**Background**
People who lift and stoop all day in hot workplaces tire in the lower back. They need a soft, unpowered back-support exosuit that is worn over workwear and helps the trunk upright again. It is issued to crews, so one size must serve most wearers. It is a middle-priced product: cost matters, but after comfort.

**Goals**
- At least 20 N m of help about the hips in a 90 degree stoop.
- Rated pull down to each leg: 190 N, with hips and back fully bent.
- No pull while standing upright. The wearer can switch the help off, standing, without taking the suit off.
- Mass under 2.5 kg.
- The chest lets out by at least 150 mm and draws in by 75 mm; the waist lets out by 200 mm.
- Air reaches the back through at least 40 cm² of openings.
- The wearer is seen from front and behind in poor light.
- Whatever tires with use can be changed without unpicking the suit.

**Constraints**
- Reference wearer: 1,790 mm tall in shoes, hip joints 905 mm and knees 490 mm above the floor. Girths over workwear are 960 mm at the chest, 910 mm at the waist, 460 mm above the knee and 380 mm below it.
- Hips bend to 120 degrees, knees to 130; the back leans, tilts and twists by 30. Arms stay free.
- Stray sparks occur, so outer surfaces must not burn on.
- 300 suits a year.
- The maker has a sewing floor and a small metal and plastics workshop. Its suppliers mould, cast, print, machine and plate, and sell textiles and stock hardware.

The designer's answer:

**What a stoop asks for**
Bending lengthens the path from the shoulders over the buttocks to the thighs. An elastic line along that path runs about 130 mm behind the hip joint. I let it go taut at 10 degrees of lean, so that standing is free. A 90 degree stoop then leaves 80 degrees of pull, or about 175 mm of stretch. Fully bent, with 120 degrees at the hips and 30 in the back, I estimate 290 mm, as the line presses into the seat and loses some lever; this is to be measured.

The rated 190 N at 290 mm sets the rate: 190 / 290 = 0.65 N/mm for each leg. At 90 degrees each side gives 0.65 × 175 = 114 N. With the full lever the pair gives 2 × 114 × 0.13 = 30 N m. The lines slant and the seat gives, so I count on 26 N m.

**Elastic, not a sprung frame**
The other layout is a frame with steel springs at the hips. Fully bent, the pair of lines stores 0.65 × 0.29 × 290 = 55 J. Steel leaves bent to 1,000 MPa hold about 0.8 J/cm³, so they need some 69 cm³, or 0.5 kg. That is a fifth of the allowed mass before any frame or pivot, and the pivots must line up with each wearer's hips. Woven elastic has no axis to line up, so I take one band for each leg.

Each band is 80 mm wide, two plies, and stretches over about 340 mm between its stitched ends. Fully bent it reaches (340 + 290) / 340 = 1.85 times its length; the stock allows 2.2. A free length of 240 mm would use up all of that. Caps of stiff belting are stitched across the whole width, so the seam carries 190 / 74 = 2.6 N/mm.

**Crossed straps over a plate**
From each band a 38 mm polyester strap runs up to a shoulder buckle. It could go to the shoulder on its own side or to the opposite one. The shoulder buckles sit 120 mm out and the slides 30 mm out. A crossed strap therefore moves 150 mm inward on its way down, against 90 mm uncrossed. It pulls the pads harder toward the neck on shoulders that slope 16.5 degrees, so I cross them.

The straps press on the back, so a 2 mm polypropylene plate, 197 × 363 mm, spreads that pressure. Bent 30 degrees over its length it resists with less than 0.3 N m, which the wearer will not notice. It has 88 holes of 12 mm, in line with holes in the shell and foam: 88 × 113 mm² = 99 cm². The mesh lining runs across them and breathes.

Straps, slides and bands cover many of these holes when they press on the plate. Mesh windows 120 mm wide have room for 48 holes, and less than half of their 54 cm² would stay clear. The windows are therefore 180 mm wide, with holes beside the straps too. About 40 holes then stay clear: 40 × 113 mm² = 45 cm².

**Holding on to the thigh**
A stirrup under the shoe would hold surely, but it adds at least half a metre of strap to each leg, and slackens when the knee bends. I use a cuff above the knee, 94 mm high and 462 mm round inside, lined with silicone grip dots, which the model doesn't show yet. At friction 1, 190 N needs 190 / (462 × 94) = 4.4 kPa. That is about 30 N of tension round the cuff, which a hand can set.

Two webbing links behind the knee pass part of the pull to a lower cuff while the leg is straight. A guard panel, sewn to the lower cuff only, covers the kneecap.

**Metal at the two ends**
- **Hook:** 2.28 mm stainless steel 304 with an 11 mm tongue curled round the cuff's ring. Bending gives 190 × 4.1 / 9.5 = 82 MPa and direct pull adds 8. The tight curl raises that to about 110 MPa; 304 yields at about 205. A leaf of spring steel keeps a slack band on its ring.
- **Slide:** 3.04 mm aluminium 5052-H32. Its 5.5 mm outer bars span 39.5 mm: 190 × 39.5 / 8 = 940 N mm, or about 61 MPa, against a typical yield of 190. It is tumbled and powder-coated, so that it spares the webbing.

**One size round chest and waist**
The back panel runs on into both chest cuffs and both belt wings without a seam. The cuffs meet in front, 8 mm apart, on a loop field 275 mm wide. With the chest let out by 170 mm, 40 mm of each 87 mm hook field still lies on the loop. To draw in by 90 mm, one cuff laps over the other.

The belt's two tails lie back through a sleeve on the belly pad and let it out by about 240 mm. Loose ends are turned back and bar-tacked, so that they stop at the buckle.

**Cloth, cutting and bought parts**
The shells are flame-retardant cotton of 320 g/m², over 6 mm EVA foam and spacer mesh. Plain polyester and EVA could burn on after a spark. Webbing, bindings, hook-and-loop, zip, reflective tape, labels and knee panels are therefore flame-retardant grades too, and so are plate, foam and lining, which sparks reach through the vents. At 300 suits a year the cloth, mesh and reflective tape are laser-cut, which needs no tool for each outline. Foam, plate and leather tabs are cut on steel-rule dies. Straps are straight lengths of stock webbing, so their paths have to be straight when laid flat.

Bought in are the buckles, rings, rivets, zip, binding tapes, vent mesh and hook-and-loop. The buckles hold 900 N, 4.7 times the rated pull. There are no cables, hoses or supply.

**Sewing order and spares**
1. Lining, foam and shell are laid up over a former, tacked and bound.
2. The rear belt is tacked to the plate's sleeve while this is still loose; then the plate goes in and the sleeve is closed.
3. Webbing and straps follow, then the yoke over them, the pocket and the belly pad.
4. The knee units are made up and the bands are hooked on.

Each tension strap, with its buckle half, slide, band and hook, is sewn to nothing else. Unclipped and unhooked, it draws out from under the yoke and belt as one spare.

**Check against the brief**
- **Help at 90 degrees, 20 N m:** about 26 N m by calculation; to be tested on wearers.
- **190 N to each leg:** hook, slide, buckle and band carry it by calculation. Ring, rivets, leather, seams and the thigh cuff's grip are to be tested. So is the chest closure: fully let out, each chest cuff should hold about 250 N against 190 N. Worn tape holds less and could let go during a lift, so this is missed: the loop field must reach further round each side, and tests on worn tape give the length.
- **No pull upright, and switching off:** met. The bands have 0.175 × 130 = 23 mm of slack and go taut at 10 degrees. Standing, the wearer opens the shoulder buckles; the hooks lie about 110 mm below the fingertips.
- **Mass under 2.5 kg:** estimated at 2.1 kg, without the covers against sparks; to be weighed.
- **Chest +150 and -75 mm, waist +200 mm:** met for the waist, with about +240 mm, and for drawing in the chest, with -90 mm. The chest lets out by 170 mm, but its hold there waits for the longer loop field. At the widest chest setting the pocket holds by only about 7 mm of hook-and-loop at each side, so its hook field must become wider. The shoulders let out by 20 mm and draw in by 50 mm; whether they and the leg cuffs serve most wearers has to be worked out.
- **Air, 40 cm²:** met by the area of the holes through plate, shell and foam. They add up to 99 cm², and about 45 cm² stays clear when the straps press on the plate. Mesh covers the holes on both faces, so the flow of air is to be tested.
- **Seen front and back:** reflective tape on yoke, chest and pocket; to be tested in poor light.
- **Wearing parts changed without unpicking:** met in part. Tension straps, bands and hooks come away by the layout, and the draw-out is to be tried on the first suit. Front panel, pocket and knee units lift off, and I stock them as whole spares, because their hook-and-loop fields and the front straps are sewn on. The back panel's fields are sewn on too, so there it is missed. Question to the buyer: may the back panel's fields stay sewn on? If not, they must be made to come off.
- **Ranges of movement, arms free:** nothing lies on the arms, and the bands have stretch to spare at full bend. Knees bent to 130 degrees are not shown: behind the knee the cuffs are about 20 mm apart, and the lower one slips inside the upper one until they jam at about 40 degrees. They must be cut back there. The fit of cuffs and belly pad in a deep bend is to be tested.
- **Sparks:** missed in part. Every outer textile but the elastic is flame-retardant, and so are plate, foam and lining; the made-up layers are to be tested with sparks. The plastic buckles and the elastic are not. Grey cotton must cover them, gathered over the bands so that they still stretch by 290 mm, and with room for it under the rear belt, at some cost and mass. The cut of these covers and that room have to be worked out.
- **300 a year:** the processes suit about six suits a week. Sewing hours and cost are not yet worked out.

Three weak spots remain:
- The links behind the knee go slack in a squat, so the upper cuff then holds by grip alone, and must be proven at 190 N that way.
- A 30 degree step in walking stretches a band by about 44 mm and tugs with 29 N, so people who walk far will unhook.
- The knee panel is tucked only about 8 mm under the upper cuff on a straight leg, and may need guiding back by hand. Its tongue must be lengthened.

**Next steps**
The model that follows has neither the covers against sparks nor the longer loop field yet, and the back panel's fields are sewn on. Its cuffs also meet behind a bent knee. All four points hold up its release.
1. Cover the buckles and the elastic against sparks.
2. Strengthen the chest closure.
3. Settle the spares for the back panel's fields.
4. Cut the cuffs back behind the knee.

design.py (build123d, millimetres) builds the pieces and their assembly, and ends with product, the parts list, where each made piece names the folder of its shop programs. Its other words: bodies: what moves as one, the first standing still; joins: how the copies of a body hold; joints: a tree, each at 0 in the pose drawn; after: joints that move first; holds_by: the pair that keeps a setting, or hand, or load; order: each copy with the way it comes from, and how far; show: about six seconds of the product at work; stands: false if it is held, hung or bolted down; slings: cloth or cord fast to two bodies; bends: pressed aside as the other moves; yearly: how many are made in a year; spec: the ratings, loads, sizes and flows of such a product. Part 1 of 3:

FILE: design.py
"""X-Soft: an unpowered back-support exosuit, as worn. The wearer faces -y; right and left are the wearer's.

Every soft piece is a flat pattern that is wrapped on a form. A pattern is a list of corners (u, v, radius), anticlockwise.
"""

import functools
import math
from dataclasses import dataclass

from build123d import *


# Stock: every textile but the elastic is a flame-retardant grade, and so are foam and plate
CLOTH = 1  # flame-retardant cotton of 320 g/m2 with its interfacing
LINING = 0.5  # spacer mesh
FOAM = 6  # EVA
PAD = LINING + FOAM + CLOTH
TAPE = 1  # webbing, binding, reflective tape and each half of a hook-and-loop fastener
LAP = PAD + 2 * TAPE  # from one padded panel to the next one that laps over it
MID = TAPE / 2  # a strap is wrapped by its middle layer, which keeps its length
DOUBLED = TAPE + 0.1  # from a strap to the end that is sewn back on it
WEBBING_W = 38
BINDING_W, BINDING_BACK = 8, 2  # on the panel, and beyond its edge
STITCH_W, STITCH_DEEP = 0.8, 0.3  # the dent that a row of stitches pulls into the cloth; the thread is left out
STITCH_IN, SEAM_ALLOWANCE = 3, 12  # from an edge to its topstitch; a lap
LOADED_LAP = 1.5 * WEBBING_W  # under each box and cross that carries load
STOP_R, STOP_PINCH, STOP_L = 1.5, 40, 14  # a strap's free end is turned back and bar-tacked close by the fold
TAB_W, TAB_L, BELLY_TAB_L = 25, 50, 20  # pull tabs
TAB_LAP = 22  # so far a pull tab lies in its seam, under three rows of stitches

# The wearer's joints
LUMBAR_Z = 1037  # level with the belt
HIP_X, HIP_Y, HIP_Z = 88, 5, 905
KNEE_X, KNEE_Y, KNEE_Z = 110, 18, 490  # the axis lies behind the leg's middle
SHOULDER_X, SHOULDER_Y, SHOULDER_Z = 168, 25, 1410
LEG_SPLAY = 4.5
LUMBAR_RANGE = {"lean": [-30, 0], "tilt": [-30, 30], "turn": [-30, 30]}  # forward, sideways, twist
HIP_RANGE, KNEE_RANGE, SHOULDER_RANGE = [0, 120], [0, 130], [0, 90]

# Ratings
SUIT_GRAMS = 2100
BAND_PULL = 190  # newtons in each band, with hips and back fully bent

# Back panel: it runs on into both chest cuffs and both belt wings without a seam
WAIST_Y, WAIST_Z = 108, 1130  # the hollow of the back
BACK_LEAN, HOLLOW_R = 9, 14
NAPE_V, NAPE_R, NAPE_TURN = 276, 50, 62
SHOULDER_TOP = (125, -12, 1480)  # a point under the shoulder pad
SHOULDER_SLOPE, SHOULDER_FALL = 16.5, 28  # outward, forward
CREST_R, COLLAR_R = 55, 45
ARMHOLE_U, ARMHOLE_V, HEM_V = 131, 205, -176
ARMHOLE_SKEW, ARMHOLE_R, ARMHOLE_TURN = 25, 24, 45  # the edge above the armhole's dart turns in to meet the cuff
DART_U, DART, ARMHOLE_DART = 110, 2.8, (7.5, 2)  # darts at waist and armhole are butted, zigzagged over and held by the binding
SHOULDER_HALF = [(146, 286, 200), (168, 365, 200), (184, 530, 22), (100, 558, 22), (80, 470, 150), (78, 336, 72)]

# Back plate and its sleeve
PLATE, PLATE_R, PLATE_PLAY, PLATE_HOLLOW_R = 2, 28, 0.4, 120  # polypropylene
PLATE_HOLE, PLATE_PITCH = 12, 20  # air holes, in line through plate, shell and foam to the mesh lining
MESH, MESH_HOLE, MESH_PITCH, MESH_LAP = 0.5, 5, 8, 8  # knitted air mesh
SLEEVE_AT = PAD + PLATE + MESH
SLEEVE_U, SLEEVE_V = 107, (-165, 215)
SLEEVE_HALF = [(SLEEVE_U, SLEEVE_V[0], 35), (SLEEVE_U, 100, 500), (112, SLEEVE_V[1], 12)]
UPPER_WINDOW_HALF = [(90, 111, 24), (90, 191, 4)]  # wide enough for air holes beside the tension straps
LOWER_WINDOW_HALF = [(90, -90, 4), (90, 58, 24)]
WINDOW_STITCH = 5
INSIDE_BINDING = BINDING_W + PLATE_PLAY
INNER_U, INNER_V = SLEEVE_U - INSIDE_BINDING, (SLEEVE_V[0] + INSIDE_BINDING, SLEEVE_V[1] - INSIDE_BINDING)  # what the sleeve's binding leaves free
UPPER_WEAR_V, LOWER_WEAR_TOP = (38, 139), -95

# Yoke
YOKE_FLARE = 7  # its free lower edge stands off over the straps
STRIPE_HALF = [(122, 203, 0), (134, 253, 0)]
YOKE_FLAP = (137, 290)  # where the flap ends; above it the yoke lies in the back's binding, to the panel's very edge
YOKE_BOUND_V, YOKE_END_V = 296, (388, 414)  # its front edge at the armhole and at the neck
BACK_PATCH_W, BACK_PATCH_V = 152, (254, 314)
YOKE_TAB_U, YOKE_TAB_V = 101, 183  # the tips of its pull tabs

# Front panel
CHEST_DEPTH = 242  # inside the vest
BREAST_U, BREAST_R, BREAST_TURN = 12, 150, 17
SIDE_FLAP_U, SIDE_FLAP_V, SIDE_FLAP_CORNER = (110, 146), (39, 135), 15  # a flap carries the loop field on under each chest cuff
SIDE_FLAP_R, SIDE_FLAP_TURN = 25, 56
SIDE_FLAP = [(SIDE_FLAP_U[0], SIDE_FLAP_V[0], 3), *((SIDE_FLAP_U[1], v, SIDE_FLAP_CORNER) for v in SIDE_FLAP_V), (SIDE_FLAP_U[0], SIDE_FLAP_V[1], 2.5)]
FRONT_HALF = [(SIDE_FLAP_U[0], 25, 10), *SIDE_FLAP, (SIDE_FLAP_U[0], 141, 2.5), (134, 141, 10), (171, 268, 150), (195, 361, 20),
              (108, 374, 20), (78, 284, 100), (62, 215, 200), (36, 146, 38)]
FRONT_TAPE = [(129, 186, 0), (138, 186, 0), (168, 290, 0), (151, 294, 0)]
FRONT_FOOT_V, FRONT_STRAP_R = 157, 28
FRONT_RAMP_AT, FRONT_RAMP, FRONT_RAMP_SKEW, FRONT_RAMP_R = (118, 228), 13, 20, 40  # the strap lifts off the panel and twists toward the buckle
TAIL_AT, TAIL_STAND, TAIL_LEAN, TAIL_TWIST, TAIL_R = (118, 156), 6, 7, 2, 24
# Hook-and-loop fields. The chest lets out by 170, with 250 N of hold left in each cuff, or draws in by 90 with one cuff lapped on the other
CHEST_GRIP_U, CHEST_GRIP_V, POCKET_FIELD_W = (13, 100), (48, 126), 211
SHOULDER_GRIP, SHOULDER_FIELD = (40, 38), [(122, 264), (140, 358)]  # the shoulders draw in by 50 or let out by 20

# Chest cuffs and belt wings, round from the back
CORNER_U, CORNER_R, CORNER_TURN = 112, 34, 78
CHEST_FLANK_R, CHEST_FLANK_TURN, CHEST_CORNER_R = 260, 20, 42
CHEST_CUFF_V, CHEST_CUFF_GAP, CHEST_WEBBING_V, CHEST_TACK_U = (38, 136), 8, 87, 130
BELT_FLANK_R, BELT_FLANK_TURN, BELT_CORNER_R, BELT_CORNER_TURN, BELT_NOSE = 240, 22, 36, 37, 71
BELT_REAR_V, BELT_FRONT_V = -129, LUMBAR_Z - WAIST_Z
BELT_GUIDE_Y, BELT_GUIDE_TURN, BELT_GUIDE_R = 130, 25, 10  # the webbing stands off over the bands
BELT_DIP_W, BELT_DIP = 4, 80  # and is tacked down between them
BELT_RISE_U, BELT_RISE_PAST = (157, 272), 20  # a straight length on each wing climbs from the rear belt to the buckle's chape
BELT_LAP_R, BELT_BUCKLE_IN, CHAPE_LAP = 12, 24, 45
RUN = 8  # the straight between two rolls

# Chest pocket
POCKET_W, POCKET_V, POCKET_DEEP = 258, (11, 144), 6
ZIP_L, ZIP_W, ZIP_V, ZIP_SLIDER_U = 210, 13, 125, 80
ZIP_LOW, ZIP_HIGH = ZIP_V - ZIP_W / 2, ZIP_V + ZIP_W / 2
COIL_W, COIL_H, COIL_PITCH, ZIP_BODY, ZIP_PULL = 2.8, 1.5, 3.2, (10, 13, 2), (7, 26, 1.4)  # coil zip no. 5
CHEST_PATCH_W, CHEST_PATCH_V = 186, (42, 107)
POCKET_TAPE_U, POCKET_TAPE_V = (96, 120), (42, 111)
POCKET_STRIP_V, POCKET_STRIPE_W, POCKET_TAB_U = (21, 41), 140, 95

# Belly pad
BELLY_Y, BELLY_W, BELLY_V, BELLY_CORNER = -110, 156, (-62, 52), 36
BELLY_FLAT, BELLY_R, BELLY_TURN = 58, 70, 20
BELLY_SLEEVE_W, BELLY_PATCH = 112, (92, 36)
KEEPER_W = 13  # a loop round belt and tail on each side of the sleeve
FRONT_BELT_R, BELT_TAIL_U = 30, 44  # the tails pass each other in the sleeve, and let the belt out by 240
UPPER_TAIL = 2 * DOUBLED + 2 * STOP_R  # from the belt to the left tail, which lies over the right one's turned end
BELT_LOOP_R = 1.25  # at the edges of sleeve and keepers

# Tension straps, slides and bands
SHOULDER_BUCKLE_U, SHOULDER_BUCKLE_RUN = 120, 46  # across the crest, and down from it
STRAP_EXIT_V, STRAP_SPAN_R = 217, 60  # where a strap passes under the yoke
STRAP_TURN, STRAP_LAP_AT, STRAP_LAP_R, CLOSING, CLOSING_R = 225, 12, 6, 25, 4  # the sewn loops at its ends
STRAP_EYE, SHOULDER_LAP = 20, 50  # from the slide's bar to the stitches; the upper lap goes as far as the yoke
UNDER_FLARE, OVER_LIFT = 4.5, 2.3  # the straps cross one over the other
SLIDE_X, SLIDE_Y, SLIDE_Z, SLIDE_LEAN, SLIDE_TURN = 30, 130, 1076, 4.6, 12
SLIDE_W, SLIDE_H, SLIDE_T, SLIDE_R, SLIDE_BAR, SLIDE_SLOT = 50, 31, 3.04, 5, 5.5, 7.5  # slots for 38 mm webbing; a bar bears 60 MPa
SLIDE_PLAY = 1.5  # across the webbing
BAND_W, BAND_T = 80, 3  # two plies of woven elastic, drawn as one
BAND_HEAD_AT, BAND_HEM = (9, 5), 9  # outward of the slide and below it; how much of an end's cap shows
SEAT_Z, SEAT_TURN, SEAT_HOLLOW_R, SEAT_R = 975, 14, 100, 220  # the band's way over the buttock
HOOK_LEAN, HOOK_TURN = 9, 5
HOOK_T, HOOK_TONGUE, HOOK_R, HOOK_TIP, HOOK_TOP = 2.28, 11, 3, 5, 41  # the curl bears 110 MPa at the full pull
HOOK_STAND, HOOK_SAG = 2.5, 5.4  # the slack band lets the hook sink until its gate lies on the ring
HOOK_HALF = [(HOOK_TONGUE / 2, 5, 4), (22.5, 20, 4), (22.5, 30, 4), (9, HOOK_TOP, 4)]
GATE_T, GATE_W, GATE_R, GATE_ROOT, GATE_END = 0.3, 9, 1.5, 31, 2.6  # a leaf that keeps a slack band on its ring
GATE_HEAD_W, GATE_TAPER_V, GATE_TAPER_R = 24, 19, 10  # it widens toward its root, which a thumb on its middle bends most
GATE_FREE = 3  # degrees bent further than it sits
LEATHER, BAND_END_V, LEATHER_LAP = 2, 29, 40  # the tab is sewn on behind the band, above the steel
CAP_L = HOOK_TOP + LEATHER_LAP - BAND_END_V  # behind the band, each cap is box-stitched over the whole width
HOOK_TAB_HALF = [(20, -6, 6), (24, 20, 30), (24, BAND_END_V, 2), (BAND_W / 2 - 1, BAND_END_V, 4), (BAND_W / 2 - 1, HOOK_TOP + LEATHER_LAP, 4)]
RIVETS = [(0, 9), (-8, 17), (8, 17), (-18, 25), (0, 25), (18, 25)]  # raised, so that the setting punch clears the hook's tip
GATE_RIVETS = [(-4, 36), (4, 36)]  # under the band's end
RIVET_D, RIVET_HOLE, RIVET_HEAD, RIVET_K, RIVET_SET, RIVET_BORE = 2.5, 2.6, 4.5, 0.8, 3.8, 1.75  # semi-tubular rivet 2.5 x 6

# Rings
RING_WIRE, RING_W, RING_SIDE, RING_CORNER = 3, 20, 9, 2.3  # D-ring for 20 mm webbing
RING_TAB_W, RING_TAB_L, RING_PLAY = 19, 32, 0.45
RING_PINCH, RING_PINCH_R = 70, 1.5  # a belt ring's tab is stitched shut close under the bar
BELT_RING_AT, BELT_RING_TILT, CHEST_RING_AT = (-4, 16), 5, 31
RING_SWING = 88  # the ring that carries the hook lies flat while the band is slack

# Knee units
CUFF_FLAT, CUFF_TURN, CUFF_FIRST = 12, 60, -16  # six rolls go round a leg; the first flat looks a little inward of straight back
THIGH_R, THIGH_V = 62, (15, 109)
CALF_R, CALF_V, CALF_AT, CALF_LEAN = 49.5, (-34, 34), (-2, 6, -56), 13
ANCHOR_V, ANCHOR_U = (54, 107), (-160, 125)
KNEE_PANEL, KNEE_PANEL_R = 3, 52
KNEE_PANEL_HALF = [(52, 20, 8), (70, 44, 10), (88, 79, 4), (52, 84, 6), (42, 94, 8)]
KNEE_SEAM_U, KNEE_SEAM_V = 44, (26, 84)
LINK_W, LINK_LAP, LINK_R, LINK_AT = 30, 32, 4, -2 * TAPE - 0.3
GRIP_IN, LOOP_FIELD_START, CALF_FLAP = 10, 22, 34  # hook-and-loop fields
FLAP_ROWS, FLAP_ROW_R = (11, 17), 12  # two rows of stitches round a flap's hook field
SIZE_TAG, SIZE_TAG_AT = (28, 24), 16

# Side-release buckle for 38 mm webbing; its loaded bars are 6 x 6 and bear 25 MPa at the full pull
BUCKLE_W, BUCKLE_H, BUCKLE_L, BUCKLE_SOCKET = 46, 8.5, 68, 44
BUCKLE_SLOT, BUCKLE_BAR, BUCKLE_BAR_R, BUCKLE_WALL, BUCKLE_MOUTH = 4, 6, 1.5, 1.5, 7.5
PRONG_ROOM = BUCKLE_SOCKET - BUCKLE_BAR - BUCKLE_SLOT - 2.5
SOCKET_BAR_X, SOCKET_LOOP_R = -42, 4.8  # the webbing's turn round the fixed bar
PLUG_BAR_X, PLUG_LOOP_R = 12, 4.2  # and round the adjusting bar

FIGURE_PLAY, WAIST_BALL, HIP_R, CROTCH, KNEE_BALL = 0.3, 104, 85, 10, 36
THIGH_L = HIP_Z - KNEE_Z
THIGH_ROOM, SHANK_ROOM = 69, 59  # the wedge cut away above and below the hollow of the knee, where flesh would give
CHEST_ROWS = [(1066, 0, 146, -108, 106, 2.1, 3.5), (1100, 0, 146, -108, 106, 2.1, 3.5), (1130, 0, 146, -112, 106, 2.3, 3.5),
              (1200, 0, 146, -120, 117, 2.5, 3.5), (1280, 0, 147, -110, 130, 2.5, 3.5), (1340, 0, 152, -100, 139, 2.5, 3.5),
              (1400, 0, 172, -88, 147, 2.3, 3.5), (1432, 0, 176, -76, 141, 2.2, 3.5), (1455, 0, 162, -54, 116, 2, 3.2),
              (1474, 0, 118, -42, 84, 1.8, 2.6), (1492, 0, 72, -46, 70, 2, 2), (1515, 0, 60, -50, 66, 2, 2),
              (1550, 0, 54, -58, 60, 2, 2), (1580, 0, 62, -96, 66, 2, 2), (1630, 0, 76, -104, 84, 2.2, 2.2),
              (1690, 0, 86, -104, 100, 2.2, 2.2), (1740, 0, 78, -90, 90, 2.2, 2.2), (1772, 0, 52, -58, 62, 2, 2),
              (1786, 0, 14, -14, 18, 2, 2)]
PELVIS_ROWS = [(800, 0, 40, -40, 55, 2, 2), (830, 0, 120, -66, 104, 2.2, 2.6), (880, 0, 165, -84, 124, 2.4, 2.8),
               (925, 0, 160, -88, 114, 2.4, 2.6), (955, 0, 140, -86, 96, 2.2, 2.2), (990, 0, 96, -80, 80, 2, 2)]
THIGH_ROWS = [(KNEE_Z, -KNEE_X, 50, -52, 52, 2, 2), (515, -109, 57, -60, 54, 2, 2), (545, -106, 71, -71, 68, 2, 2),
              (600, -101, 71, -71, 71, 2, 2), (640, -99, 74, -77, 73, 2, 2), (720, -95, 83, -82, 84, 2, 2),
              (810, -90, 88, -81, 90, 2.2, 2.2), (HIP_Z, -84, 94, -82, 92, 2.6, 2.6), (950, -74, 88, -80, 90, 2.6, 2.6),
              (995, -50, 62, -60, 70, 2.4, 2.4)]
SHANK_ROWS = [(70, -141, 44, -5, 90, 2, 2), (115, -140, 58, -25, 105, 2, 2), (200, -136, 64, -35, 108, 2, 2),
              (300, -127, 68, -48, 100, 2, 2), (370, -121, 65, -46, 84, 2, 2), (405, -119, 59, -45, 72, 2, 2),
              (440, -116, 59, -49, 66, 2, 2.1), (465, -114, 57, -53, 62, 2, 2.1), (KNEE_Z - FIGURE_PLAY, -111, 54, -56, 54, 2, 2)]
SHOE_ROWS = [(0, -152, 56, -195, 105, 2.6, 3), (25, -152, 58, -200, 107, 2.6, 3), (55, -149, 53, -180, 104, 2.4, 2.8),
             (80, -144, 46, -100, 100, 2.2, 2.4), (120, -138, 40, -15, 92, 2, 2)]
ARM_ROWS = [(750, -248, 16, -30, 10, 2, 2), (765, -248, 36, -52, 30, 2.4, 2.4), (795, -249, 42, -54, 34, 2.4, 2.4),
            (830, -255, 33, -38, 30, 2, 2), (860, -257, 44, -44, 46, 2, 2), (980, -254, 55, -36, 72, 2, 2),
            (1120, -241, 57, -20, 96, 2, 2), (1280, -222, 50, -30, 88, 2, 2), (1380, -200, 52, -32, 84, 2, 2),
            (1430, -186, 50, -24, 76, 2, 2), (1455, -174, 34, -6, 58, 2, 2), (1464, -168, 12, 14, 38, 2, 2)]


def sin(degrees):
    return math.sin(math.radians(degrees))


def cos(degrees):
    return math.cos(math.radians(degrees))


def tan(degrees):
    return math.tan(math.radians(degrees))


# ---------------------------------------------------------------- wrapping a flat piece into its worn shape

UP = Vector(0, 0, 1)


class Facet:
    """A flat stretch of the shape in which a piece is worn, with the rolled bends that lead on from it.
    The first facet is given by a plane and stands for the whole form. Patterns have u across, v up and heights off the wearer."""

    def __init__(self, plane=Plane.XY):
        self.place, self.frame, self.rolls, self.bend = Location(plane), Location(), [], None

    def roll(self, at, way, radius, angle, side=0, span=(-math.inf, math.inf)):
        """Rolls on from the flat point at, toward way: round the wearer if the radius is positive.
        side keeps the bend to one half of the pattern, and span to what lies between two darts."""
        facet = Facet()
        facet.bend = Roll(self.frame, Vector(at), Vector(way).normalized(), radius, abs(radius) * math.radians(angle), side, span, facet)
        facet.place, facet.frame = self.place, facet.bend.frame_at(facet.bend.length)
        self.rolls.append(facet.bend)
        return facet

    def onto(self, plane, radius, side=0):
        """Rolls on until it lies in that plane."""
        target = Plane((self.place * self.frame).inverse() * Location(plane))
        way = Vector(target.z_dir.X, target.z_dir.Y).normalized() * math.copysign(1, radius)
        angle = target.z_dir.get_angle(UP)
        corner = target.z_dir.dot(target.origin) / target.z_dir.dot(way)
        return self.roll(way * (corner - abs(radius) * tan(angle / 2)), way, radius, angle, side)

    def then(self, straight, radius, angle):
        """Runs straight on, and rolls again."""
        return self.roll(self.past(straight), self.bend.way, radius, angle)

    def round_bar(self, place, x, sense, radius, angle):
        """Rolls round a bar that lies at x in a buckle's or slide's place; the strap comes along that x axis, or against it."""
        at, ahead = (self.flat((place * Pos(x + step, 0)).position) for step in (0, sense))
        return self.roll(at, ahead - at, radius, angle)

    def past(self, straight=0):
        """The flat point so far past the bend that leads here."""
        return self.bend.start + self.bend.way * (self.bend.length + straight)

    def in_line(self, bend, point):
        """Where a strap that runs square through an earlier bend comes level with a flat point past this one."""
        return bend.start + bend.way * (point - bend.start).dot(self.bend.way) / bend.way.dot(self.bend.way)

    def plane(self, height=0):
        return Plane(self.place * self.frame).offset(height)

    def flat(self, point):
        """The flat point under a point of the product."""
        local = self.plane().to_local_coords(Vector(point))
        return Vector(local.X, local.Y)

    def frame_at(self, point):
        for bend in self.rolls:
            if bend.takes(point):
                return bend.frame_at(bend.along(point)) if bend.along(point) < bend.length else bend.next.frame_at(point)
        return self.frame

    def spot(self, u, v, height=0):
        """Where a flat point is worn, with z off the wearer."""
        return self.place * self.frame_at(Vector(u, v)) * Pos(u, v, height)


@dataclass
class Roll:
    """A rolled bend: it begins at start, runs toward way and takes up length of the flat."""
    frame: Location
    start: Vector
    way: Vector
    radius: float
    length: float
    side: int
    span: tuple
    next: Facet

    def along(self, point):
        return (point - self.start).dot(self.way)

    def takes(self, point, run=0):
        return self.along(point) > run and self.side * point.X >= 0 and self.span[0] < point.Y < self.span[1]

    def at_height(self, v):
        """Where a strap that runs square through this bend passes that height of the pattern."""
        return self.start + self.way * (v - self.start.Y) / self.way.Y

    def frame_at(self, run):
        turn = Location((0, 0, 0), UP.cross(self.way), math.degrees(run / self.radius))
        return self.frame * Pos(self.start - UP * self.radius) * turn * Pos(UP * self.radius - self.start - self.way * run)

    def point(self, point):
        run, reach = self.along(point), self.radius + point.Z
        return point + self.way * (reach * math.sin(run / self.radius) - run) + UP * reach * (math.cos(run / self.radius) - 1)

    def curve(self, edge, backward=False):
        first, last = (edge @ 1, edge @ 0) if backward else (edge @ 0, edge @ 1)
        run = abs(self.along(last) - self.along(first))
        if edge.geom_type == GeomType.LINE and run < 1e-6:
            return Edge.make_line(self.point(first), self.point(last))
        if edge.geom_type == GeomType.LINE and edge.length - run < 1e-9:
            return Edge.make_three_point_arc(self.point(first), self.point(edge @ 0.5), self.point(last))
        steps = 2 * math.ceil(4 + 12 * run / abs(self.radius))
        return Edge.make_spline([self.point(edge @ abs(backward - k / steps)) for k in range(steps + 1)], parameters=list(range(steps + 1)))

    def face(self, face):
        """A face of the flat piece, rolled."""
        heights = [corner.Z for corner in face.vertices()]
        if max(heights) - min(heights) > 1e-6:
            low, high = (edge for edge in face.edges() if abs((edge @ 0).Z - (edge @ 1).Z) < 1e-6)
            return Face.make_surface_from_curves(self.curve(low), self.curve(high, (low % 0.5).dot(high % 0.5) < 0))
        across = UP.cross(self.way)
        box = Plane(self.start, self.way, UP).to_local_coords(face).bounding_box()
        corner = self.start + across * (box.min.Y - 2) + UP * heights[0]
        runs = (box.min.X - 0.2, box.center().X, box.max.X + 0.2)
        drum = Face.extrude(Edge.make_three_point_arc(*(self.point(corner + self.way * run) for run in runs)), across * (box.size.Y + 4))
        rim, *holes = (Wire([self.curve(edge) for edge in wire.edges()]) for wire in (face.outer_wire(), *face.inner_wires()))
        patch = drum.split_by_perimeter(rim, Keep.INSIDE)
        for hole in holes:
            patch = patch.split_by_perimeter(hole, Keep.OUTSIDE)
        return patch


def parted(faces, bend, run):
    """The faces before and beyond a line across a bend."""
    line = Plane(bend.start + bend.way * run, z_dir=bend.way)
    before, beyond = [], []
    for face in faces:
        box = line.to_local_coords(face).bounding_box()
        parts = face.split(line, Keep.ALL) if box.min.Z < -1e-4 and box.max.Z > 1e-4 else [face]
        taken = [bend.takes(part.center(CenterOf.MASS), run) for part in parts]
        for part, goes in zip(parts if any(taken) else [face], taken):
            (beyond if goes else before).append(part)
    return before, beyond


def wrapped(faces, facet):
    result = []
    for bend in facet.rolls:
        faces, beyond = parted(faces, bend, 0)
        rolled, beyond = parted(beyond, bend, bend.length)
        result += [bend.face(face).moved(bend.frame) for face in rolled] + wrapped(beyond, bend.next)
    return result + [face.moved(facet.frame) for face in faces]


def worn(blank, form):
    """The flat piece wrapped on a form. It keeps its blank and form for the cutting table."""
    piece = Solid(Shell(wrapped(blank.faces(), form)))
    piece.blank, piece.form, piece.mirrored = blank, form, False
    return piece


def opposite(piece):
    """The same piece for the other side of the body."""
    other = mirror(piece, Plane.YZ).solid()
    if hasattr(piece, "blank"):
        other.blank, other.form, other.mirrored = piece.blank, piece.form, True
    return other


def across(place):
    """The same place on the other side of the body."""
    plane = Plane(place)
    (x, y, z), run, out = plane.origin, plane.x_dir, plane.z_dir
    return Location(Plane((-x, y, z), (run.X, -run.Y, -run.Z), (-out.X, out.Y, out.Z)))


# ---------------------------------------------------------------- patterns, and the features that all soft pieces share

def both(half):
    """A symmetric pattern from its half."""
    return [*half, *((-u, v, radius) for u, v, radius in reversed(half))]


def oblong(us, vs, radius=0):
    (u0, u1), (v0, v1) = sorted(us), sorted(vs)
    return [(u0, v0, radius), (u1, v0, radius), (u1, v1, radius), (u0, v1, radius)]


def centred(size):
    return -size / 2, size / 2


def strip(start, end, width):
    """The pattern of a straight length of tape."""
    start, end = Vector(start), Vector(end)
    half = UP.cross(end - start).normalized() * width / 2
    return [(corner.X, corner.Y, 0) for corner in (start - half, end - half, end + half, start + half)]


def on_edge(first, last, v):
    """The point at that height on the edge between two corners of a pattern."""
    return first[0] + (last[0] - first[0]) * (v - first[1]) / (last[1] - first[1]), v, 0


def rim(pattern, closed=True):
    """The lines and arcs of a pattern, in order."""
    points, turns = [Vector(u, v) for u, v, _ in pattern], []
    for k, (point, (_, _, radius)) in enumerate(zip(points, pattern)):
        if not radius:
            turns.append((point, None, point))
            continue
        back, on = (points[k - 1] - point).normalized(), (points[(k + 1) % len(points)] - point).normalized()
        half = back.get_angle(on) / 2
        reach, sag = radius / tan(half), radius * (1 / sin(half) - 1)
        turns.append((point + back * reach, point + (back + on).normalized() * sag, point + on * reach))
    edges = []
    for (first, middle, last), following in zip(turns, turns[1:] + turns[:closed]):
        if middle is not None:
            edges.append(Edge.make_three_point_arc(first, middle, last))
        edges.append(Edge.make_line(last, following[0]))
    return edges


def outline(pattern):
    return Face(Wire(rim(pattern)))


def box_stitch(us, vs, cross=True):
    a, b, c, d = ((u, v) for u, v, _ in oblong(us, vs))
    return [[a, b, c, d, a, c], [b, d]] if cross else [[a, b, c, d, a]]


def border(us, vs):
    """The topstitch round a patch."""
    return box_stitch(*((low + STITCH_IN, high - STITCH_IN) for low, high in (sorted(us), sorted(vs))), cross=False)


def tack(start, way, length=LOADED_LAP, width=WEBBING_W):
    """The box and cross on a strap's lap, from start along way."""
    start, way = Vector(start), Vector(way).normalized()
    seams = box_stitch((STITCH_IN, length - STITCH_IN), centred(width - 2 * STITCH_IN))
    return [[tuple(start + way * run + UP.cross(way) * side)[:2] for run, side in seam] for seam in seams]


def layer(pattern, form, height, thickness, windows=(), holes=(), hole=0, seams=()):
    """One layer of cloth, foam or sheet: cut to its pattern, stitched, and wrapped on its form at a height off the wearer."""
    with BuildPart() as blank:
        with BuildSketch(Plane.XY.offset(height)):
            add(outline(pattern))
            for window in windows:
                add(outline(window), mode=Mode.SUBTRACT)
            if holes:
                with Locations(*holes):
                    Circle(hole / 2, mode=Mode.SUBTRACT)
        extrude(amount=thickness, dir=UP)
        if seams:
            with BuildSketch(Plane.XY.offset(height + thickness)):
                add([outline(strip(*stitch, STITCH_W)) for seam in seams for stitch in zip(seam, seam[1:])])
            extrude(amount=STITCH_DEEP, dir=-UP, mode=Mode.SUBTRACT)
    return worn(blank.part, form)


def webbing(start, end, form, width=WEBBING_W, seams=()):
    """A straight length off the roll. The form is that of its middle layer."""
    return layer(strip(start, end, width), form, -MID, TAPE, seams=seams)


def lining(pattern, form):
    return layer(pattern, form, 0, LINING)


def padding(pattern, form, holes=()):
    return layer(pattern, form, LINING, FOAM, holes=holes, hole=PLATE_HOLE)


def shell(pattern, form, seams=(), holes=()):
    return layer(pattern, form, LINING + FOAM, CLOTH, holes=holes, hole=PLATE_HOLE, seams=seams)


def binding(run, form, low=0, high=PAD, closed=False, more=lambda point: 0, darts=()):
    """Tape folded round the edge of the layers from low to high, swept along a run of their pattern.
    more gives the thickness of a further layer that it takes in at a point; it runs straight over darts."""
    edges, faces = rim(run, closed), []

    def station(edge, t):
        top = high + more(edge @ t)
        under, over, ease = low - TAPE, top + TAPE, (top - low + 2 * TAPE) / 4
        section = [(0, low), (-BINDING_W, low), (-BINDING_W, under), (0.3 * BINDING_BACK, under), (BINDING_BACK, under + ease),
                   (BINDING_BACK, over - ease), (0.3 * BINDING_BACK, over), (-BINDING_W, over), (-BINDING_W, top), (0, top)]
        spots = ((edge @ t) + (edge % t).cross(UP) * out + UP * height for out, height in section)
        return [(form.frame_at(spot) * Pos(spot)).position for spot in spots]

    for edge in edges:
        steps = 1 if any((edge @ 0.5 - Vector(dart)).length < DART for dart in darts) else 4 + round(edge.length / 5)
        stations = [station(edge, k / steps) for k in range(steps + 1)]
        rails = [Edge.make_spline(list(rail), parameters=list(range(steps + 1))) for rail in zip(*stations)]
        faces += [Face.make_surface_from_curves(a, b) for a, b in zip(rails, rails[1:] + rails[:1])]
    for end in () if closed else (station(edges[0], 0), station(edges[-1], 1)):
        fan = [*((0, k, k + 1) for k in range(1, 5)), (0, 5, 9), *((9, k, k + 1) for k in range(5, 8))]
        faces += [Face(Wire.make_polygon([end[k] for k in corners])) for corners in fan]
    return Solid(Shell(faces))


def threaded(facet, buckle):
    """Threads a strap up through a plug's inner slot, over the adjusting bar, down, and out under the end bar, which pinches it."""
    return facet.round_bar(buckle, PLUG_BAR_X, -1, -PLUG_LOOP_R - MID, 270).then(PLUG_LOOP_R - TAPE - DOUBLED, TAPE + MID, 90)


def stopped(facet, tip, way, sense):
    """Turns a strap back at its tip, and gives its cut end and its bar tack. The loose lip catches on a plug's bar, so the strap can't run out."""
    fall = (2 * STOP_R * cos(STOP_PINCH) - DOUBLED) / sin(STOP_PINCH)
    lip = facet.roll(tip - way * (STOP_R + MID), way, sense * STOP_R, 180 + STOP_PINCH).then(fall, -sense * STOP_R, STOP_PINCH)
    return lip.past(STOP_L), [tuple(lip.past(STITCH_IN) + UP.cross(way) * side)[:2] for side in centred(WEBBING_W - 2)]


# ---------------------------------------------------------------- the worn forms; one-sided ones are the right side's

RIGHT, LEFT = -1, 1
SIDES = (RIGHT, LEFT)
FLAT = Facet()
WAIST = Vector(0, WAIST_Y, WAIST_Z)
BACK_PLANE = Plane(WAIST, (-1, 0, 0), (0, cos(BACK_LEAN), -sin(BACK_LEAN)))
LOIN_PLANE = Plane(WAIST, (-1, 0, 0), (0, 1, 0))
FRONT_PLANE = Plane(WAIST - BACK_PLANE.z_dir * CHEST_DEPTH, (1, 0, 0), -BACK_PLANE.z_dir)
TOP_PLANE = {side: Plane((side * SHOULDER_TOP[0], *SHOULDER_TOP[1:]), z_dir=(side * tan(SHOULDER_SLOPE), -tan(SHOULDER_FALL), 1))
             for side in SIDES}

FRONT = Facet(FRONT_PLANE)
BREAST = {side: FRONT.roll((side * BREAST_U, 0), (side, 0), BREAST_R, BREAST_TURN) for side in SIDES}
COLLAR = {side: BREAST[side].onto(TOP_PLANE[side].offset(-LAP), COLLAR_R) for side in SIDES}

BACK = Facet(BACK_PLANE)
LOIN = BACK.onto(LOIN_PLANE, -HOLLOW_R)
NAPE = BACK.roll((0, NAPE_V), (0, 1), NAPE_R, NAPE_TURN)
CREST = {side: NAPE.onto(TOP_PLANE[side], CREST_R, -side) for side in SIDES}
PAD_END = {side: CREST[side].onto(BREAST[side].plane(LAP), COLLAR_R + LAP) for side in SIDES}
FRONT_PATTERN = both(FRONT_HALF)

SPINE = Facet(BACK_PLANE)  # the stiff plate and its sleeve bridge the hollow
SPINE.onto(LOIN_PLANE, -PLATE_HOLLOW_R)


def flared(angle):
    """The plane that leaves the nape's roll tangentially and stands off the back by that angle; it keeps the back's flat coordinates."""
    v = NAPE_V + NAPE_R * math.radians(angle)
    return Plane(BACK.spot(0, v) * Pos(0, -v))


YOKE = Facet(flared(YOKE_FLARE))
YOKE_NAPE = YOKE.onto(NAPE.plane(), NAPE_R)
YOKE_CREST = {side: YOKE_NAPE.onto(TOP_PLANE[side], CREST_R, -side) for side in SIDES}

for side in (LEFT, RIGHT):
    CHEST_SIDE = BACK.roll((-side * CORNER_U, 0), (-side, 0), CORNER_R, CORNER_TURN, span=(0, ARMHOLE_V))
    CHEST_FLANK = CHEST_SIDE.then(RUN, CHEST_FLANK_R, CHEST_FLANK_TURN)
    CHEST_BREAST = CHEST_FLANK.onto(BREAST[side].plane(LAP), CHEST_CORNER_R)
    CHEST_END = CHEST_BREAST.onto(FRONT_PLANE.offset(LAP), BREAST_R + LAP).past(BREAST_U - CHEST_CUFF_GAP / 2).X
    WING_SIDE = LOIN.roll((-side * CORNER_U, 0), (-side, 0), CORNER_R, CORNER_TURN)
    WING_FLANK = WING_SIDE.then(RUN, BELT_FLANK_R, BELT_FLANK_TURN)
    WING_NOSE = WING_FLANK.then(2 * RUN, BELT_CORNER_R, BELT_CORNER_TURN)
for side in SIDES:
    BACK.roll((-side * CORNER_U, ARMHOLE_V), (-side * cos(ARMHOLE_SKEW), -sin(ARMHOLE_SKEW)), ARMHOLE_R, ARMHOLE_TURN, span=(ARMHOLE_V, NAPE_V))

CHEST_LEVEL_U = CHEST_SIDE.past(60).X  # from here on the cuff's edges run level
CHEST_CUFF_HALF = [(ARMHOLE_U + 2, CHEST_CUFF_V[0] + 4, 36), (CHEST_LEVEL_U, CHEST_CUFF_V[0], 200), (CHEST_END, CHEST_CUFF_V[0], 15),
                   (CHEST_END, CHEST_CUFF_V[1], 15), (CHEST_LEVEL_U, CHEST_CUFF_V[1], 200), (ARMHOLE_U + 1, CHEST_CUFF_V[1] + 6, 38)]
WING_END = WING_NOSE.past(BELT_NOSE).X
WING_HALF = [(128, HEM_V, 80), (215, -146, 200), (WING_END, -143, 42), (WING_END, -27, 42), (235, -31, 150), (ARMHOLE_U + 2, -58, 26)]


def back_pattern(dart):
    """Wings, chest cuffs and shoulders in one, with darts of that width."""
    def notch(v, below=0, above=0):
        return [(ARMHOLE_U, v - dart / 2 - below, 0), (DART_U, v - dart / 2, 0), (DART_U, v + dart / 2, 0), (ARMHOLE_U, v + dart / 2 + above, 0)]

    return both([*WING_HALF, *notch(0), *CHEST_CUFF_HALF, *notch(ARMHOLE_V, *ARMHOLE_DART), *SHOULDER_HALF])


POCKET = Facet(FRONT_PLANE.offset(2 * LAP))
POCKET_BREAST = {side: POCKET.onto(BREAST[side].plane(2 * LAP), BREAST_R + 2 * LAP) for side in SIDES}
BREAST_FLAT = CHEST_BREAST.rolls[0].start.dot(CHEST_BREAST.rolls[0].way) - CHEST_BREAST.past().X
POCKET_CORNER = {side: facet.roll(facet.past(BREAST_FLAT), (side, 0), CHEST_CORNER_R + LAP, 45) for side, facet in POCKET_BREAST.items()}
POCKET_PATTERN = both([(POCKET_W / 2, POCKET_V[0], 9), (POCKET_W / 2, POCKET_V[1], 0)])

for side, facet in BREAST.items():  # the front panel's side flaps turn where the cuffs do
    facet.roll(facet.past(BREAST_FLAT), (side, 0), SIDE_FLAP_R, SIDE_FLAP_TURN, span=(0, SIDE_FLAP_V[1] + BINDING_BACK + 1))

BELLY = Facet(Plane((0, BELLY_Y, WAIST_Z + BELT_FRONT_V), (1, 0, 0), (0, -1, 0)))
BELLY_SIDE = {side: BELLY.roll((side * BELLY_FLAT, 0), (side, 0), BELLY_R, BELLY_TURN) for side in SIDES}
BELLY_PATTERN = oblong(centred(BELLY_W), BELLY_V, BELLY_CORNER)


def sided(plane, side):
    return plane if side == RIGHT else Plane(across(Location(plane)))


def handed(place, side):
    return place if side == RIGHT else across(place)


CREST_WAY = CREST[RIGHT].bend.way
CREST_END = Vector(SHOULDER_BUCKLE_U, (CREST[RIGHT].past().dot(CREST_WAY) - SHOULDER_BUCKLE_U * CREST_WAY.X) / CREST_WAY.Y)
ON_SHOULDER = BACK.place * CREST[RIGHT].frame * Location(Plane(CREST_END + CREST_WAY * SHOULDER_BUCKLE_RUN, CREST_WAY, UP))
SHOULDER_BUCKLE = {RIGHT: ON_SHOULDER * Pos(0, 0, LAP), LEFT: across(ON_SHOULDER * Pos(0, 0, LAP)) * Rot(Z=180)}
ON_WING = BACK.spot(WING_END - BELT_BUCKLE_IN, BELT_FRONT_V, LAP + TAPE)
BELT_BUCKLE = {RIGHT: ON_WING, LEFT: across(ON_WING) * Rot(Z=180)}

SLIDE_PLANE = Plane((0, SLIDE_Y, SLIDE_Z), (-1, 0, 0), (0, cos(SLIDE_LEAN), -sin(SLIDE_LEAN)))
SLIDE = {side: Location(SLIDE_PLANE) * Pos(-side * SLIDE_X, 0) * Rot(Z=-side * SLIDE_TURN) for side in SIDES}
BAND_HEAD = SLIDE[RIGHT] * Pos(BAND_HEAD_AT[0], -SLIDE_H / 2 - BAND_HEAD_AT[1])

LEG = Pos(-KNEE_X, 0, KNEE_Z) * Rot(Y=LEG_SPLAY)
CALF_AXIS = LEG * Pos(CALF_AT) * Rot(X=CALF_LEAN)


def cuff_form(axis, radius):
    """A cuff's facets by their number round the leg. Positive ones run outward and forward;
    negative ones run inward, and from -2 on are the flap, which laps over."""
    def plane(k):
        middle = Plane(axis * Rot(Z=CUFF_FIRST + k * CUFF_TURN) * Location(Plane.XZ.rotated((0, 0, 180))))
        return middle.offset(radius + CUFF_FLAT / 2 / tan(CUFF_TURN / 2) + LAP * (k < -1))

    facets = {0: Facet(plane(0))}
    for k in (1, 2, 3, 4, -1, -2, -3, -4):
        facets[k] = facets[k - (1 if k > 0 else -1)].onto(plane(k), radius + LAP * (k < -2))
    return facets


THIGH, CALF = cuff_form(LEG, THIGH_R), cuff_form(CALF_AXIS, CALF_R)
THIGH_U = THIGH[-4].past(-RUN).X, THIGH[4].past(2).X  # flap end, inner end
CALF_U = CALF[-3].past(CALF_FLAP).X, CALF[4].past(2).X
THIGH_PATTERN, CALF_PATTERN = oblong(THIGH_U, THIGH_V, 18), oblong(CALF_U, CALF_V, 20)
RING_U = [THIGH[1].past(CUFF_FLAT / 2).X, 0, THIGH[-1].past(CUFF_FLAT / 2).X]
CUFF_EDGES = [THIGH[0].spot(u, THIGH_V[1]) for u in RING_U]
CHEST_EDGE = BACK.spot(CHEST_BREAST.past(-CHEST_RING_AT).X, CHEST_CUFF_V[0]) * Rot(Z=180)
RING_EYE = RING_WIRE / 2 + RING_PLAY
RING_UP = Pos(0, BINDING_BACK + RING_EYE, PAD / 2)
RING_OUT = RING_UP * Rot(X=RING_SWING)
RING_BOW = (CUFF_EDGES[1] * RING_OUT * Pos(0, RING_SIDE)).position + Vector(0, (RING_W + RING_WIRE) / 2)  # the wire that lies in the hook
HOOK_PLANE = Plane((0, RING_BOW.Y, RING_BOW.Z), (-1, 0, 0), (0, cos(HOOK_LEAN), -sin(HOOK_LEAN))).offset(HOOK_STAND)
HOOK = {side: Location(HOOK_PLANE) * Pos(side * RING_BOW.X, 0) * Rot(Z=-side * HOOK_TURN) * Pos(0, -HOOK_SAG) for side in SIDES}
BELT_RAMP = BACK.spot(CORNER_U + CORNER_R * math.radians(BELT_GUIDE_TURN), BELT_REAR_V, PAD + TAPE)  # where the rear belt comes down on a wing
BELT_RING = BELT_RAMP * Pos(*BELT_RING_AT, TAPE) * Rot(Z=180)


def flap_tab(facets, us, vs):
    """Where a pull tab lies under the shell at a flap's end, and stands out of its seam."""
    root, edge = (facets[0].spot(us[0] + lap, sum(vs) / 2, LINING + FOAM) for lap in (TAB_LAP, 0))
    way, side = (edge.position - root.position).normalized(), Plane(edge).y_dir
    return Location(Plane(root.position, side, side.cross(way))) * Pos(0, 0, -TAPE)


THIGH_TAB, CALF_TAB = flap_tab(THIGH, THIGH_U, THIGH_V), flap_tab(CALF, CALF_U, CALF_V)


# ---------------------------------------------------------------- back panel, plate and yoke

def grid(half, pitch, hole, stagger=0):
    """Centres of the holes that fit in a window, in rows from the waist line."""
    (wide, low, _), (_, high, _) = half
    window, rise = outline(both(half)), pitch * (sin(60) if stagger else 1)
    columns, rows = range(-int(wide / pitch) - 1, int(wide / pitch) + 1), range(int(low / rise) - 1, int(high / rise) + 1)
    spots = [((column + stagger * (row % 2)) * pitch, (row + 0.5) * rise) for row in rows for column in columns]
    return [(u, v) for u, v in spots if all(window.is_inside((u + math.copysign(hole / 2, u), v + dv)) for dv in centred(hole))]


AIR_HOLES = grid(UPPER_WINDOW_HALF, PLATE_PITCH, PLATE_HOLE) + grid(LOWER_WINDOW_HALF, PLATE_PITCH, PLATE_HOLE)


def make_back_lining():
    return lining(back_pattern(DART), BACK)


def make_back_foam():
    return padding(back_pattern(FOAM + 1), BACK, AIR_HOLES)


def make_back_shell():
    """Each hook field on the lining is box-stitched through the foam to this shell, which takes its pull."""
    cuff = (CHEST_END + CHEST_CUFF_GAP / 2 - CHEST_GRIP_U[1] + STITCH_IN, CHEST_END + CHEST_CUFF_GAP / 2 - CHEST_GRIP_U[0] - STITCH_IN)
    seams = [*box_stitch(cuff, (CHEST_GRIP_V[0] + STITCH_IN, CHEST_GRIP_V[1] - STITCH_IN)),
             *tack(CREST_END + CREST_WAY * (SHOULDER_BUCKLE_RUN - SHOULDER_GRIP[0] + RUN), CREST_WAY, *SHOULDER_GRIP)]
    return shell(back_pattern(DART), BACK, [[(side * u, v) for u, v in seam] for side in SIDES for seam in seams], AIR_HOLES)


YOKE_ENDS = on_edge(*SHOULDER_HALF[1:3], YOKE_END_V[0]), on_edge(*SHOULDER_HALF[-2:], YOKE_END_V[1])


def make_back_binding():
    """One tape all round the vest. Over the shoulders and round the neck it takes in the yoke too."""
    def yoke(point):
        (outer, low, _), (inner, high, _) = YOKE_ENDS
        end = low + (high - low) * (abs(point.X) - outer) / (inner - outer)
        return (TAPE + CLOTH) * max(0, min(1, (point.Y - NAPE_V) / RUN, 2 + (end - point.Y) / RUN))

    run = both([*WING_HALF, (ARMHOLE_U, 0, 80), *CHEST_CUFF_HALF, (ARMHOLE_U, ARMHOLE_V, 50), *SHOULDER_HALF])
    return binding(run, BACK, closed=True, more=yoke, darts=[(side * ARMHOLE_U, v) for side in SIDES for v in (0, ARMHOLE_V)])


def make_back_plate():
    return layer(oblong(centred(2 * INNER_U), INNER_V, PLATE_R), SPINE, PAD, PLATE, holes=AIR_HOLES, hole=PLATE_HOLE)


def vent(half):
    (u, low, _), (_, high, _) = half
    pattern = oblong(centred(2 * (u + MESH_LAP)), (low - MESH_LAP, high + MESH_LAP), MESH_LAP)
    return layer(pattern, SPINE, PAD + PLATE, MESH, holes=grid(half, MESH_PITCH, MESH_HOLE, 0.5), hole=MESH_HOLE)


def make_upper_vent():
    return vent(UPPER_WINDOW_HALF)


def make_lower_vent():
    return vent(LOWER_WINDOW_HALF)


def make_plate_sleeve():
    upper, top = (size + WINDOW_STITCH for size in UPPER_WINDOW_HALF[1][:2])
    lower, bottom = LOWER_WINDOW_HALF[0][0] + WINDOW_STITCH, LOWER_WINDOW_HALF[0][1]
    seams = [[(-upper, UPPER_WEAR_V[1]), (-upper, top), (upper, top), (upper, UPPER_WEAR_V[1])],
             *([(side * lower, bottom), (side * lower, UPPER_WEAR_V[0])] for side in SIDES)]
    return layer(both(SLEEVE_HALF), SPINE, SLEEVE_AT, CLOTH, windows=[both(UPPER_WINDOW_HALF), both(LOWER_WINDOW_HALF)], seams=seams)


def make_sleeve_binding():
    return binding(both(SLEEVE_HALF), SPINE, PAD + TAPE, SLEEVE_AT + CLOTH, closed=True)


def make_upper_wear_panel():
    return layer(oblong(centred(2 * INNER_U), UPPER_WEAR_V), SPINE, SLEEVE_AT + CLOTH, CLOTH, windows=[both(UPPER_WINDOW_HALF), both(LOWER_WINDOW_HALF)])


def make_lower_wear_panel():
    return layer(both([(INNER_U, INNER_V[0], PLATE_R), (INNER_U, LOWER_WEAR_TOP, 0)]), SPINE, SLEEVE_AT + CLOTH, CLOTH)


def make_yoke():
    outer, inner = YOKE_ENDS
    half = [*STRIPE_HALF, (*YOKE_FLAP, 2), on_edge(*SHOULDER_HALF[:2], YOKE_BOUND_V), SHOULDER_HALF[1], outer, inner, SHOULDER_HALF[-1]]
    hems = [[(STRIPE_HALF[1][0] - STITCH_IN, STRIPE_HALF[1][1] + 1), (YOKE_FLAP[0] - STITCH_IN, YOKE_FLAP[1])],
            [(outer[0] - INSIDE_BINDING, outer[1] - 1), (inner[0] + INSIDE_BINDING, inner[1] - 2 * STITCH_IN)]]
    return layer(both(half), YOKE, PAD + TAPE, CLOTH, seams=[[(side * u, v) for u, v in hem] for side in SIDES for hem in hems])


def make_back_stripe():
    (u0, v0, _), (u1, v1, _) = STRIPE_HALF
    seam = [(u, v) for u, v, _ in both([(u0 - STITCH_IN, v0 + STITCH_IN, 0), (u1 - STITCH_IN - 1, v1 - STITCH_IN, 0)])]
    return layer(both(STRIPE_HALF), YOKE, PAD + TAPE + CLOTH, TAPE, seams=[seam + seam[:1]])


def patch(width, vs, form, height):
    """A label patch with its stitched border."""
    return layer(oblong(centred(width), vs, STITCH_IN), form, height, CLOTH, seams=border(centred(width), vs))


def make_back_patch():
    return patch(BACK_PATCH_W, BACK_PATCH_V, YOKE, PAD + TAPE + CLOTH)

def make_pull_tab():
    return layer(strip((0, 0), (0, TAB_L), TAB_W), FLAT, 0, TAPE, seams=tack((0, 0), (0, 1), TAB_LAP, TAB_W))


# ---------------------------------------------------------------- front panel, chest cuffs and pocket

def make_front_lining():
    return lining(FRONT_PATTERN, FRONT)


def make_front_foam():
    return padding(FRONT_PATTERN, FRONT)


def make_front_shell():
    return shell(FRONT_PATTERN, FRONT)


def make_front_binding():
    return binding(FRONT_PATTERN, FRONT, closed=True)


@functools.cache
def make_right_front_tape():
    return layer([(-u, v, radius) for u, v, radius in reversed(FRONT_TAPE)], FRONT, PAD, TAPE)


def make_shoulder_hook_tape():
    return layer(oblong((RUN - SHOULDER_GRIP[0], RUN), centred(SHOULDER_GRIP[1]), 2), FLAT, -TAPE, TAPE)


@functools.cache
def make_right_shoulder_loop_tape():
    return layer(strip(*((-u, v) for u, v in SHOULDER_FIELD), SHOULDER_GRIP[1]), FRONT, PAD, TAPE)


def chest_grip(us, height, corner=2):
    return layer(oblong(us, CHEST_GRIP_V, corner), FRONT, height, TAPE)


def make_chest_loop_tape():
    return chest_grip(centred(2 * (SIDE_FLAP_U[1] - INSIDE_BINDING)), PAD, SIDE_FLAP_CORNER - BINDING_W)


def make_chest_hook_tape():
    return chest_grip(CHEST_GRIP_U, PAD + TAPE)


def make_pocket_loop_tape():
    return chest_grip(CHEST_GRIP_U, LAP + PAD)


def make_pocket_hook_tape():
    return chest_grip(centred(POCKET_FIELD_W), LAP + PAD + TAPE)


FRONT_STRAP_PLANE = BREAST[RIGHT].plane(PAD + MID)


@functools.cache
def make_right_front_strap():
    """Sewn down the front panel, threaded through the shoulder buckle; its tail hangs down the chest and sets the tension."""
    form = Facet(FRONT_STRAP_PLANE)
    ramp = form.roll((-FRONT_RAMP_AT[0], FRONT_RAMP_AT[1]), (sin(FRONT_RAMP_SKEW), cos(FRONT_RAMP_SKEW)), -FRONT_RAMP_R, FRONT_RAMP)
    top = ramp.onto(TOP_PLANE[RIGHT].offset(PAD + TAPE + MID), FRONT_STRAP_R)
    hanging = FRONT.spot(-TAIL_AT[0], TAIL_AT[1], PAD + TAIL_STAND) * Rot(TAIL_LEAN, TAIL_TWIST, 0)
    tail = threaded(top, SHOULDER_BUCKLE[RIGHT]).onto(Plane(hanging).reverse(), -TAIL_R)
    bar = top.rolls[0]
    foot = bar.at_height(FRONT_FOOT_V)
    end, bar_tack = stopped(tail, tail.in_line(bar, tail.flat(hanging.position)), bar.way, -1)
    return webbing(foot, end, form, seams=[*tack(foot, bar.way), bar_tack])


CHEST_WEBBING_PLANE = BACK_PLANE.offset(SLEEVE_AT + 2 * CLOTH + MID)


def make_chest_webbing():
    form, seams = Facet(CHEST_WEBBING_PLANE), []
    for side in SIDES:
        last = form
        for facet, radius in ((CHEST_SIDE, CORNER_R), (CHEST_FLANK, CHEST_FLANK_R), (CHEST_BREAST, CHEST_CORNER_R)):
            last = last.onto(sided(facet.plane(PAD + MID), side), radius + PAD + MID)
        seams += tack((side * CHEST_TACK_U, CHEST_WEBBING_V), (side, 0), WEBBING_W)
    end = abs(last.past(RUN).X)
    return webbing((-end, CHEST_WEBBING_V), (end, CHEST_WEBBING_V), form, seams=seams)


def make_pocket_back():
    return layer(POCKET_PATTERN, POCKET, 0, CLOTH)


def make_pocket_front():
    half = [(POCKET_W / 2, POCKET_V[0], 9), (POCKET_W / 2, ZIP_HIGH, 0), (ZIP_L / 2, ZIP_HIGH, 0), (ZIP_L / 2, ZIP_LOW, 1)]
    welt = [(u, v) for u, v, _ in oblong(centred(ZIP_L + 2 * STITCH_IN), (ZIP_LOW - STITCH_IN, ZIP_HIGH - 1))]
    return layer(both(half), POCKET, POCKET_DEEP - CLOTH, CLOTH, seams=[welt[3:] + welt[:3]])


def make_pocket_head():
    seam = [(u, ZIP_HIGH + STITCH_IN) for u in centred(ZIP_L + 2 * STITCH_IN)]
    return layer(oblong(centred(POCKET_W), (ZIP_HIGH, POCKET_V[1])), POCKET, POCKET_DEEP - CLOTH, CLOTH, seams=[seam])


def make_pocket_binding():
    return binding(POCKET_PATTERN[2:] + POCKET_PATTERN[:2], POCKET, 0, POCKET_DEEP)


POCKET_TABS = [POCKET.spot(side * POCKET_TAB_U, POCKET_V[1] - TAB_LAP, CLOTH) for side in SIDES]


def hem(tape, form, *tabs):
    """A bound edge, with the openings in its seam that take pull tabs."""
    with BuildPart() as edge:
        add(tape)
        with Locations(*(form.place.inverse() * tab * Pos(0, TAB_L / 2, TAPE / 2) for tab in tabs)):
            Box(TAB_W, TAB_L, TAPE, mode=Mode.SUBTRACT)
    return edge.part


def make_pocket_top_hem():
    return hem(binding([(side * (POCKET_W / 2 - BINDING_W), POCKET_V[1], 0) for side in (1, -1)], POCKET, 0, POCKET_DEEP), POCKET, *POCKET_TABS)


def make_zip():
    with BuildPart() as chain:
        with BuildSketch(Plane.XY.offset(POCKET_DEEP - CLOTH - TAPE)):
            with Locations((0, ZIP_V)):
                Rectangle(ZIP_L + 2 * BINDING_W, 2 * ZIP_W)
        extrude(amount=TAPE)
        with BuildSketch(Plane.XY.offset(POCKET_DEEP - CLOTH)):  # the two rows of the coil
            with Locations((0, ZIP_V)), GridLocations(0, COIL_PITCH, 1, 2):
                Rectangle(ZIP_L - 4, COIL_W)
        extrude(amount=COIL_H)
    return worn(chain.part, POCKET)


def make_zip_slider():
    (wide, long, high), (pull_w, pull_l, pull_t) = ZIP_BODY, ZIP_PULL
    with BuildPart() as slider:
        with BuildSketch():
            Trapezoid(wide, long, 80, rotation=90)
        extrude(amount=high)
        with Locations((0, 0, 1.5 * high)):  # the bridge that holds the pull
            Box(0.7 * long, 0.3 * wide, high)
        with BuildSketch(Plane.XY.offset(high)):
            with Locations((-0.3 * long, high - pull_l / 2)):
                RectangleRounded(pull_w, pull_l, 2)
            with Locations((-0.3 * long, -0.6 * pull_l)):
                RectangleRounded(pull_w - 4, pull_l / 2, 1, mode=Mode.SUBTRACT)
        extrude(amount=pull_t)
    return slider.part


def make_chest_patch():
    return patch(CHEST_PATCH_W, CHEST_PATCH_V, POCKET, POCKET_DEEP)


def make_pocket_side_tape():
    return layer(oblong(POCKET_TAPE_U, POCKET_TAPE_V), POCKET, POCKET_DEEP, TAPE, seams=border(POCKET_TAPE_U, POCKET_TAPE_V))


def make_pocket_webbing():
    return layer(oblong(centred(2 * POCKET_TAPE_U[1]), POCKET_STRIP_V), POCKET, POCKET_DEEP, TAPE)


def make_pocket_stripe():
    return layer(oblong(centred(POCKET_STRIPE_W), POCKET_STRIP_V), POCKET, POCKET_DEEP + TAPE, TAPE, seams=border(centred(POCKET_STRIPE_W), POCKET_STRIP_V))


# ---------------------------------------------------------------- belt

BELT_DIP_PLANE = LOIN_PLANE.offset(SLEEVE_AT + 2 * CLOTH + MID)
WING_WEBBING_PLANE = LOIN_PLANE.offset(PAD + MID)
ON_BUCKLE = Pos(0, 0, -TAPE - MID)  # the webbing that comes to a buckle's fixed bar


def make_rear_belt():
    """Tacked down in the middle, it bridges and guides both bands, and is box-stitched to the wings through their webbing."""
    form, seams, rise = Facet(BELT_DIP_PLANE), [[(0, BELT_REAR_V + v) for v in centred(WEBBING_W - 2)]], BELT_GUIDE_Y + MID - BELT_DIP_PLANE.origin.Y
    for side in SIDES:
        guide = form.roll((-side * BELT_DIP_W / 2, 0), (-side, 0), -TAPE - MID, BELT_DIP)
        guide = guide.then((rise - 2 * (TAPE + MID) * (1 - cos(BELT_DIP))) / sin(BELT_DIP), TAPE + MID, BELT_DIP)
        corner = guide.onto(sided(Plane(BELT_RAMP).offset(MID), side), BELT_GUIDE_R)
        corner = corner.onto(sided(WING_SIDE.plane(PAD + TAPE + MID), side), CORNER_R + PAD + TAPE + MID)
        end = abs(corner.past(RUN / 2).X)
        seams += tack((side * end, BELT_REAR_V), (-side, 0), WEBBING_W)
    return webbing((-end, BELT_REAR_V), (end, BELT_REAR_V), form, seams=seams)


@functools.cache
def make_right_wing_webbing():
    """Topstitched to the wing along both edges."""
    form = Facet(WING_WEBBING_PLANE)
    form.onto(WING_SIDE.plane(PAD + MID), CORNER_R + PAD + MID).onto(WING_FLANK.plane(PAD + MID), BELT_FLANK_R + PAD + MID)
    low, high = Vector(BELT_RISE_U[0], BELT_REAR_V), Vector(BELT_RISE_U[1], BELT_FRONT_V)
    way = (high - low).normalized()
    start, end = low - way * BELT_RISE_PAST, high + way * BELT_RISE_PAST / 2
    corners = [(u, v) for u, v, _ in strip(start + way * STITCH_IN, end - way * STITCH_IN, WEBBING_W - 2 * STITCH_IN)]
    return webbing(start, end, form, seams=[corners + corners[:1]])
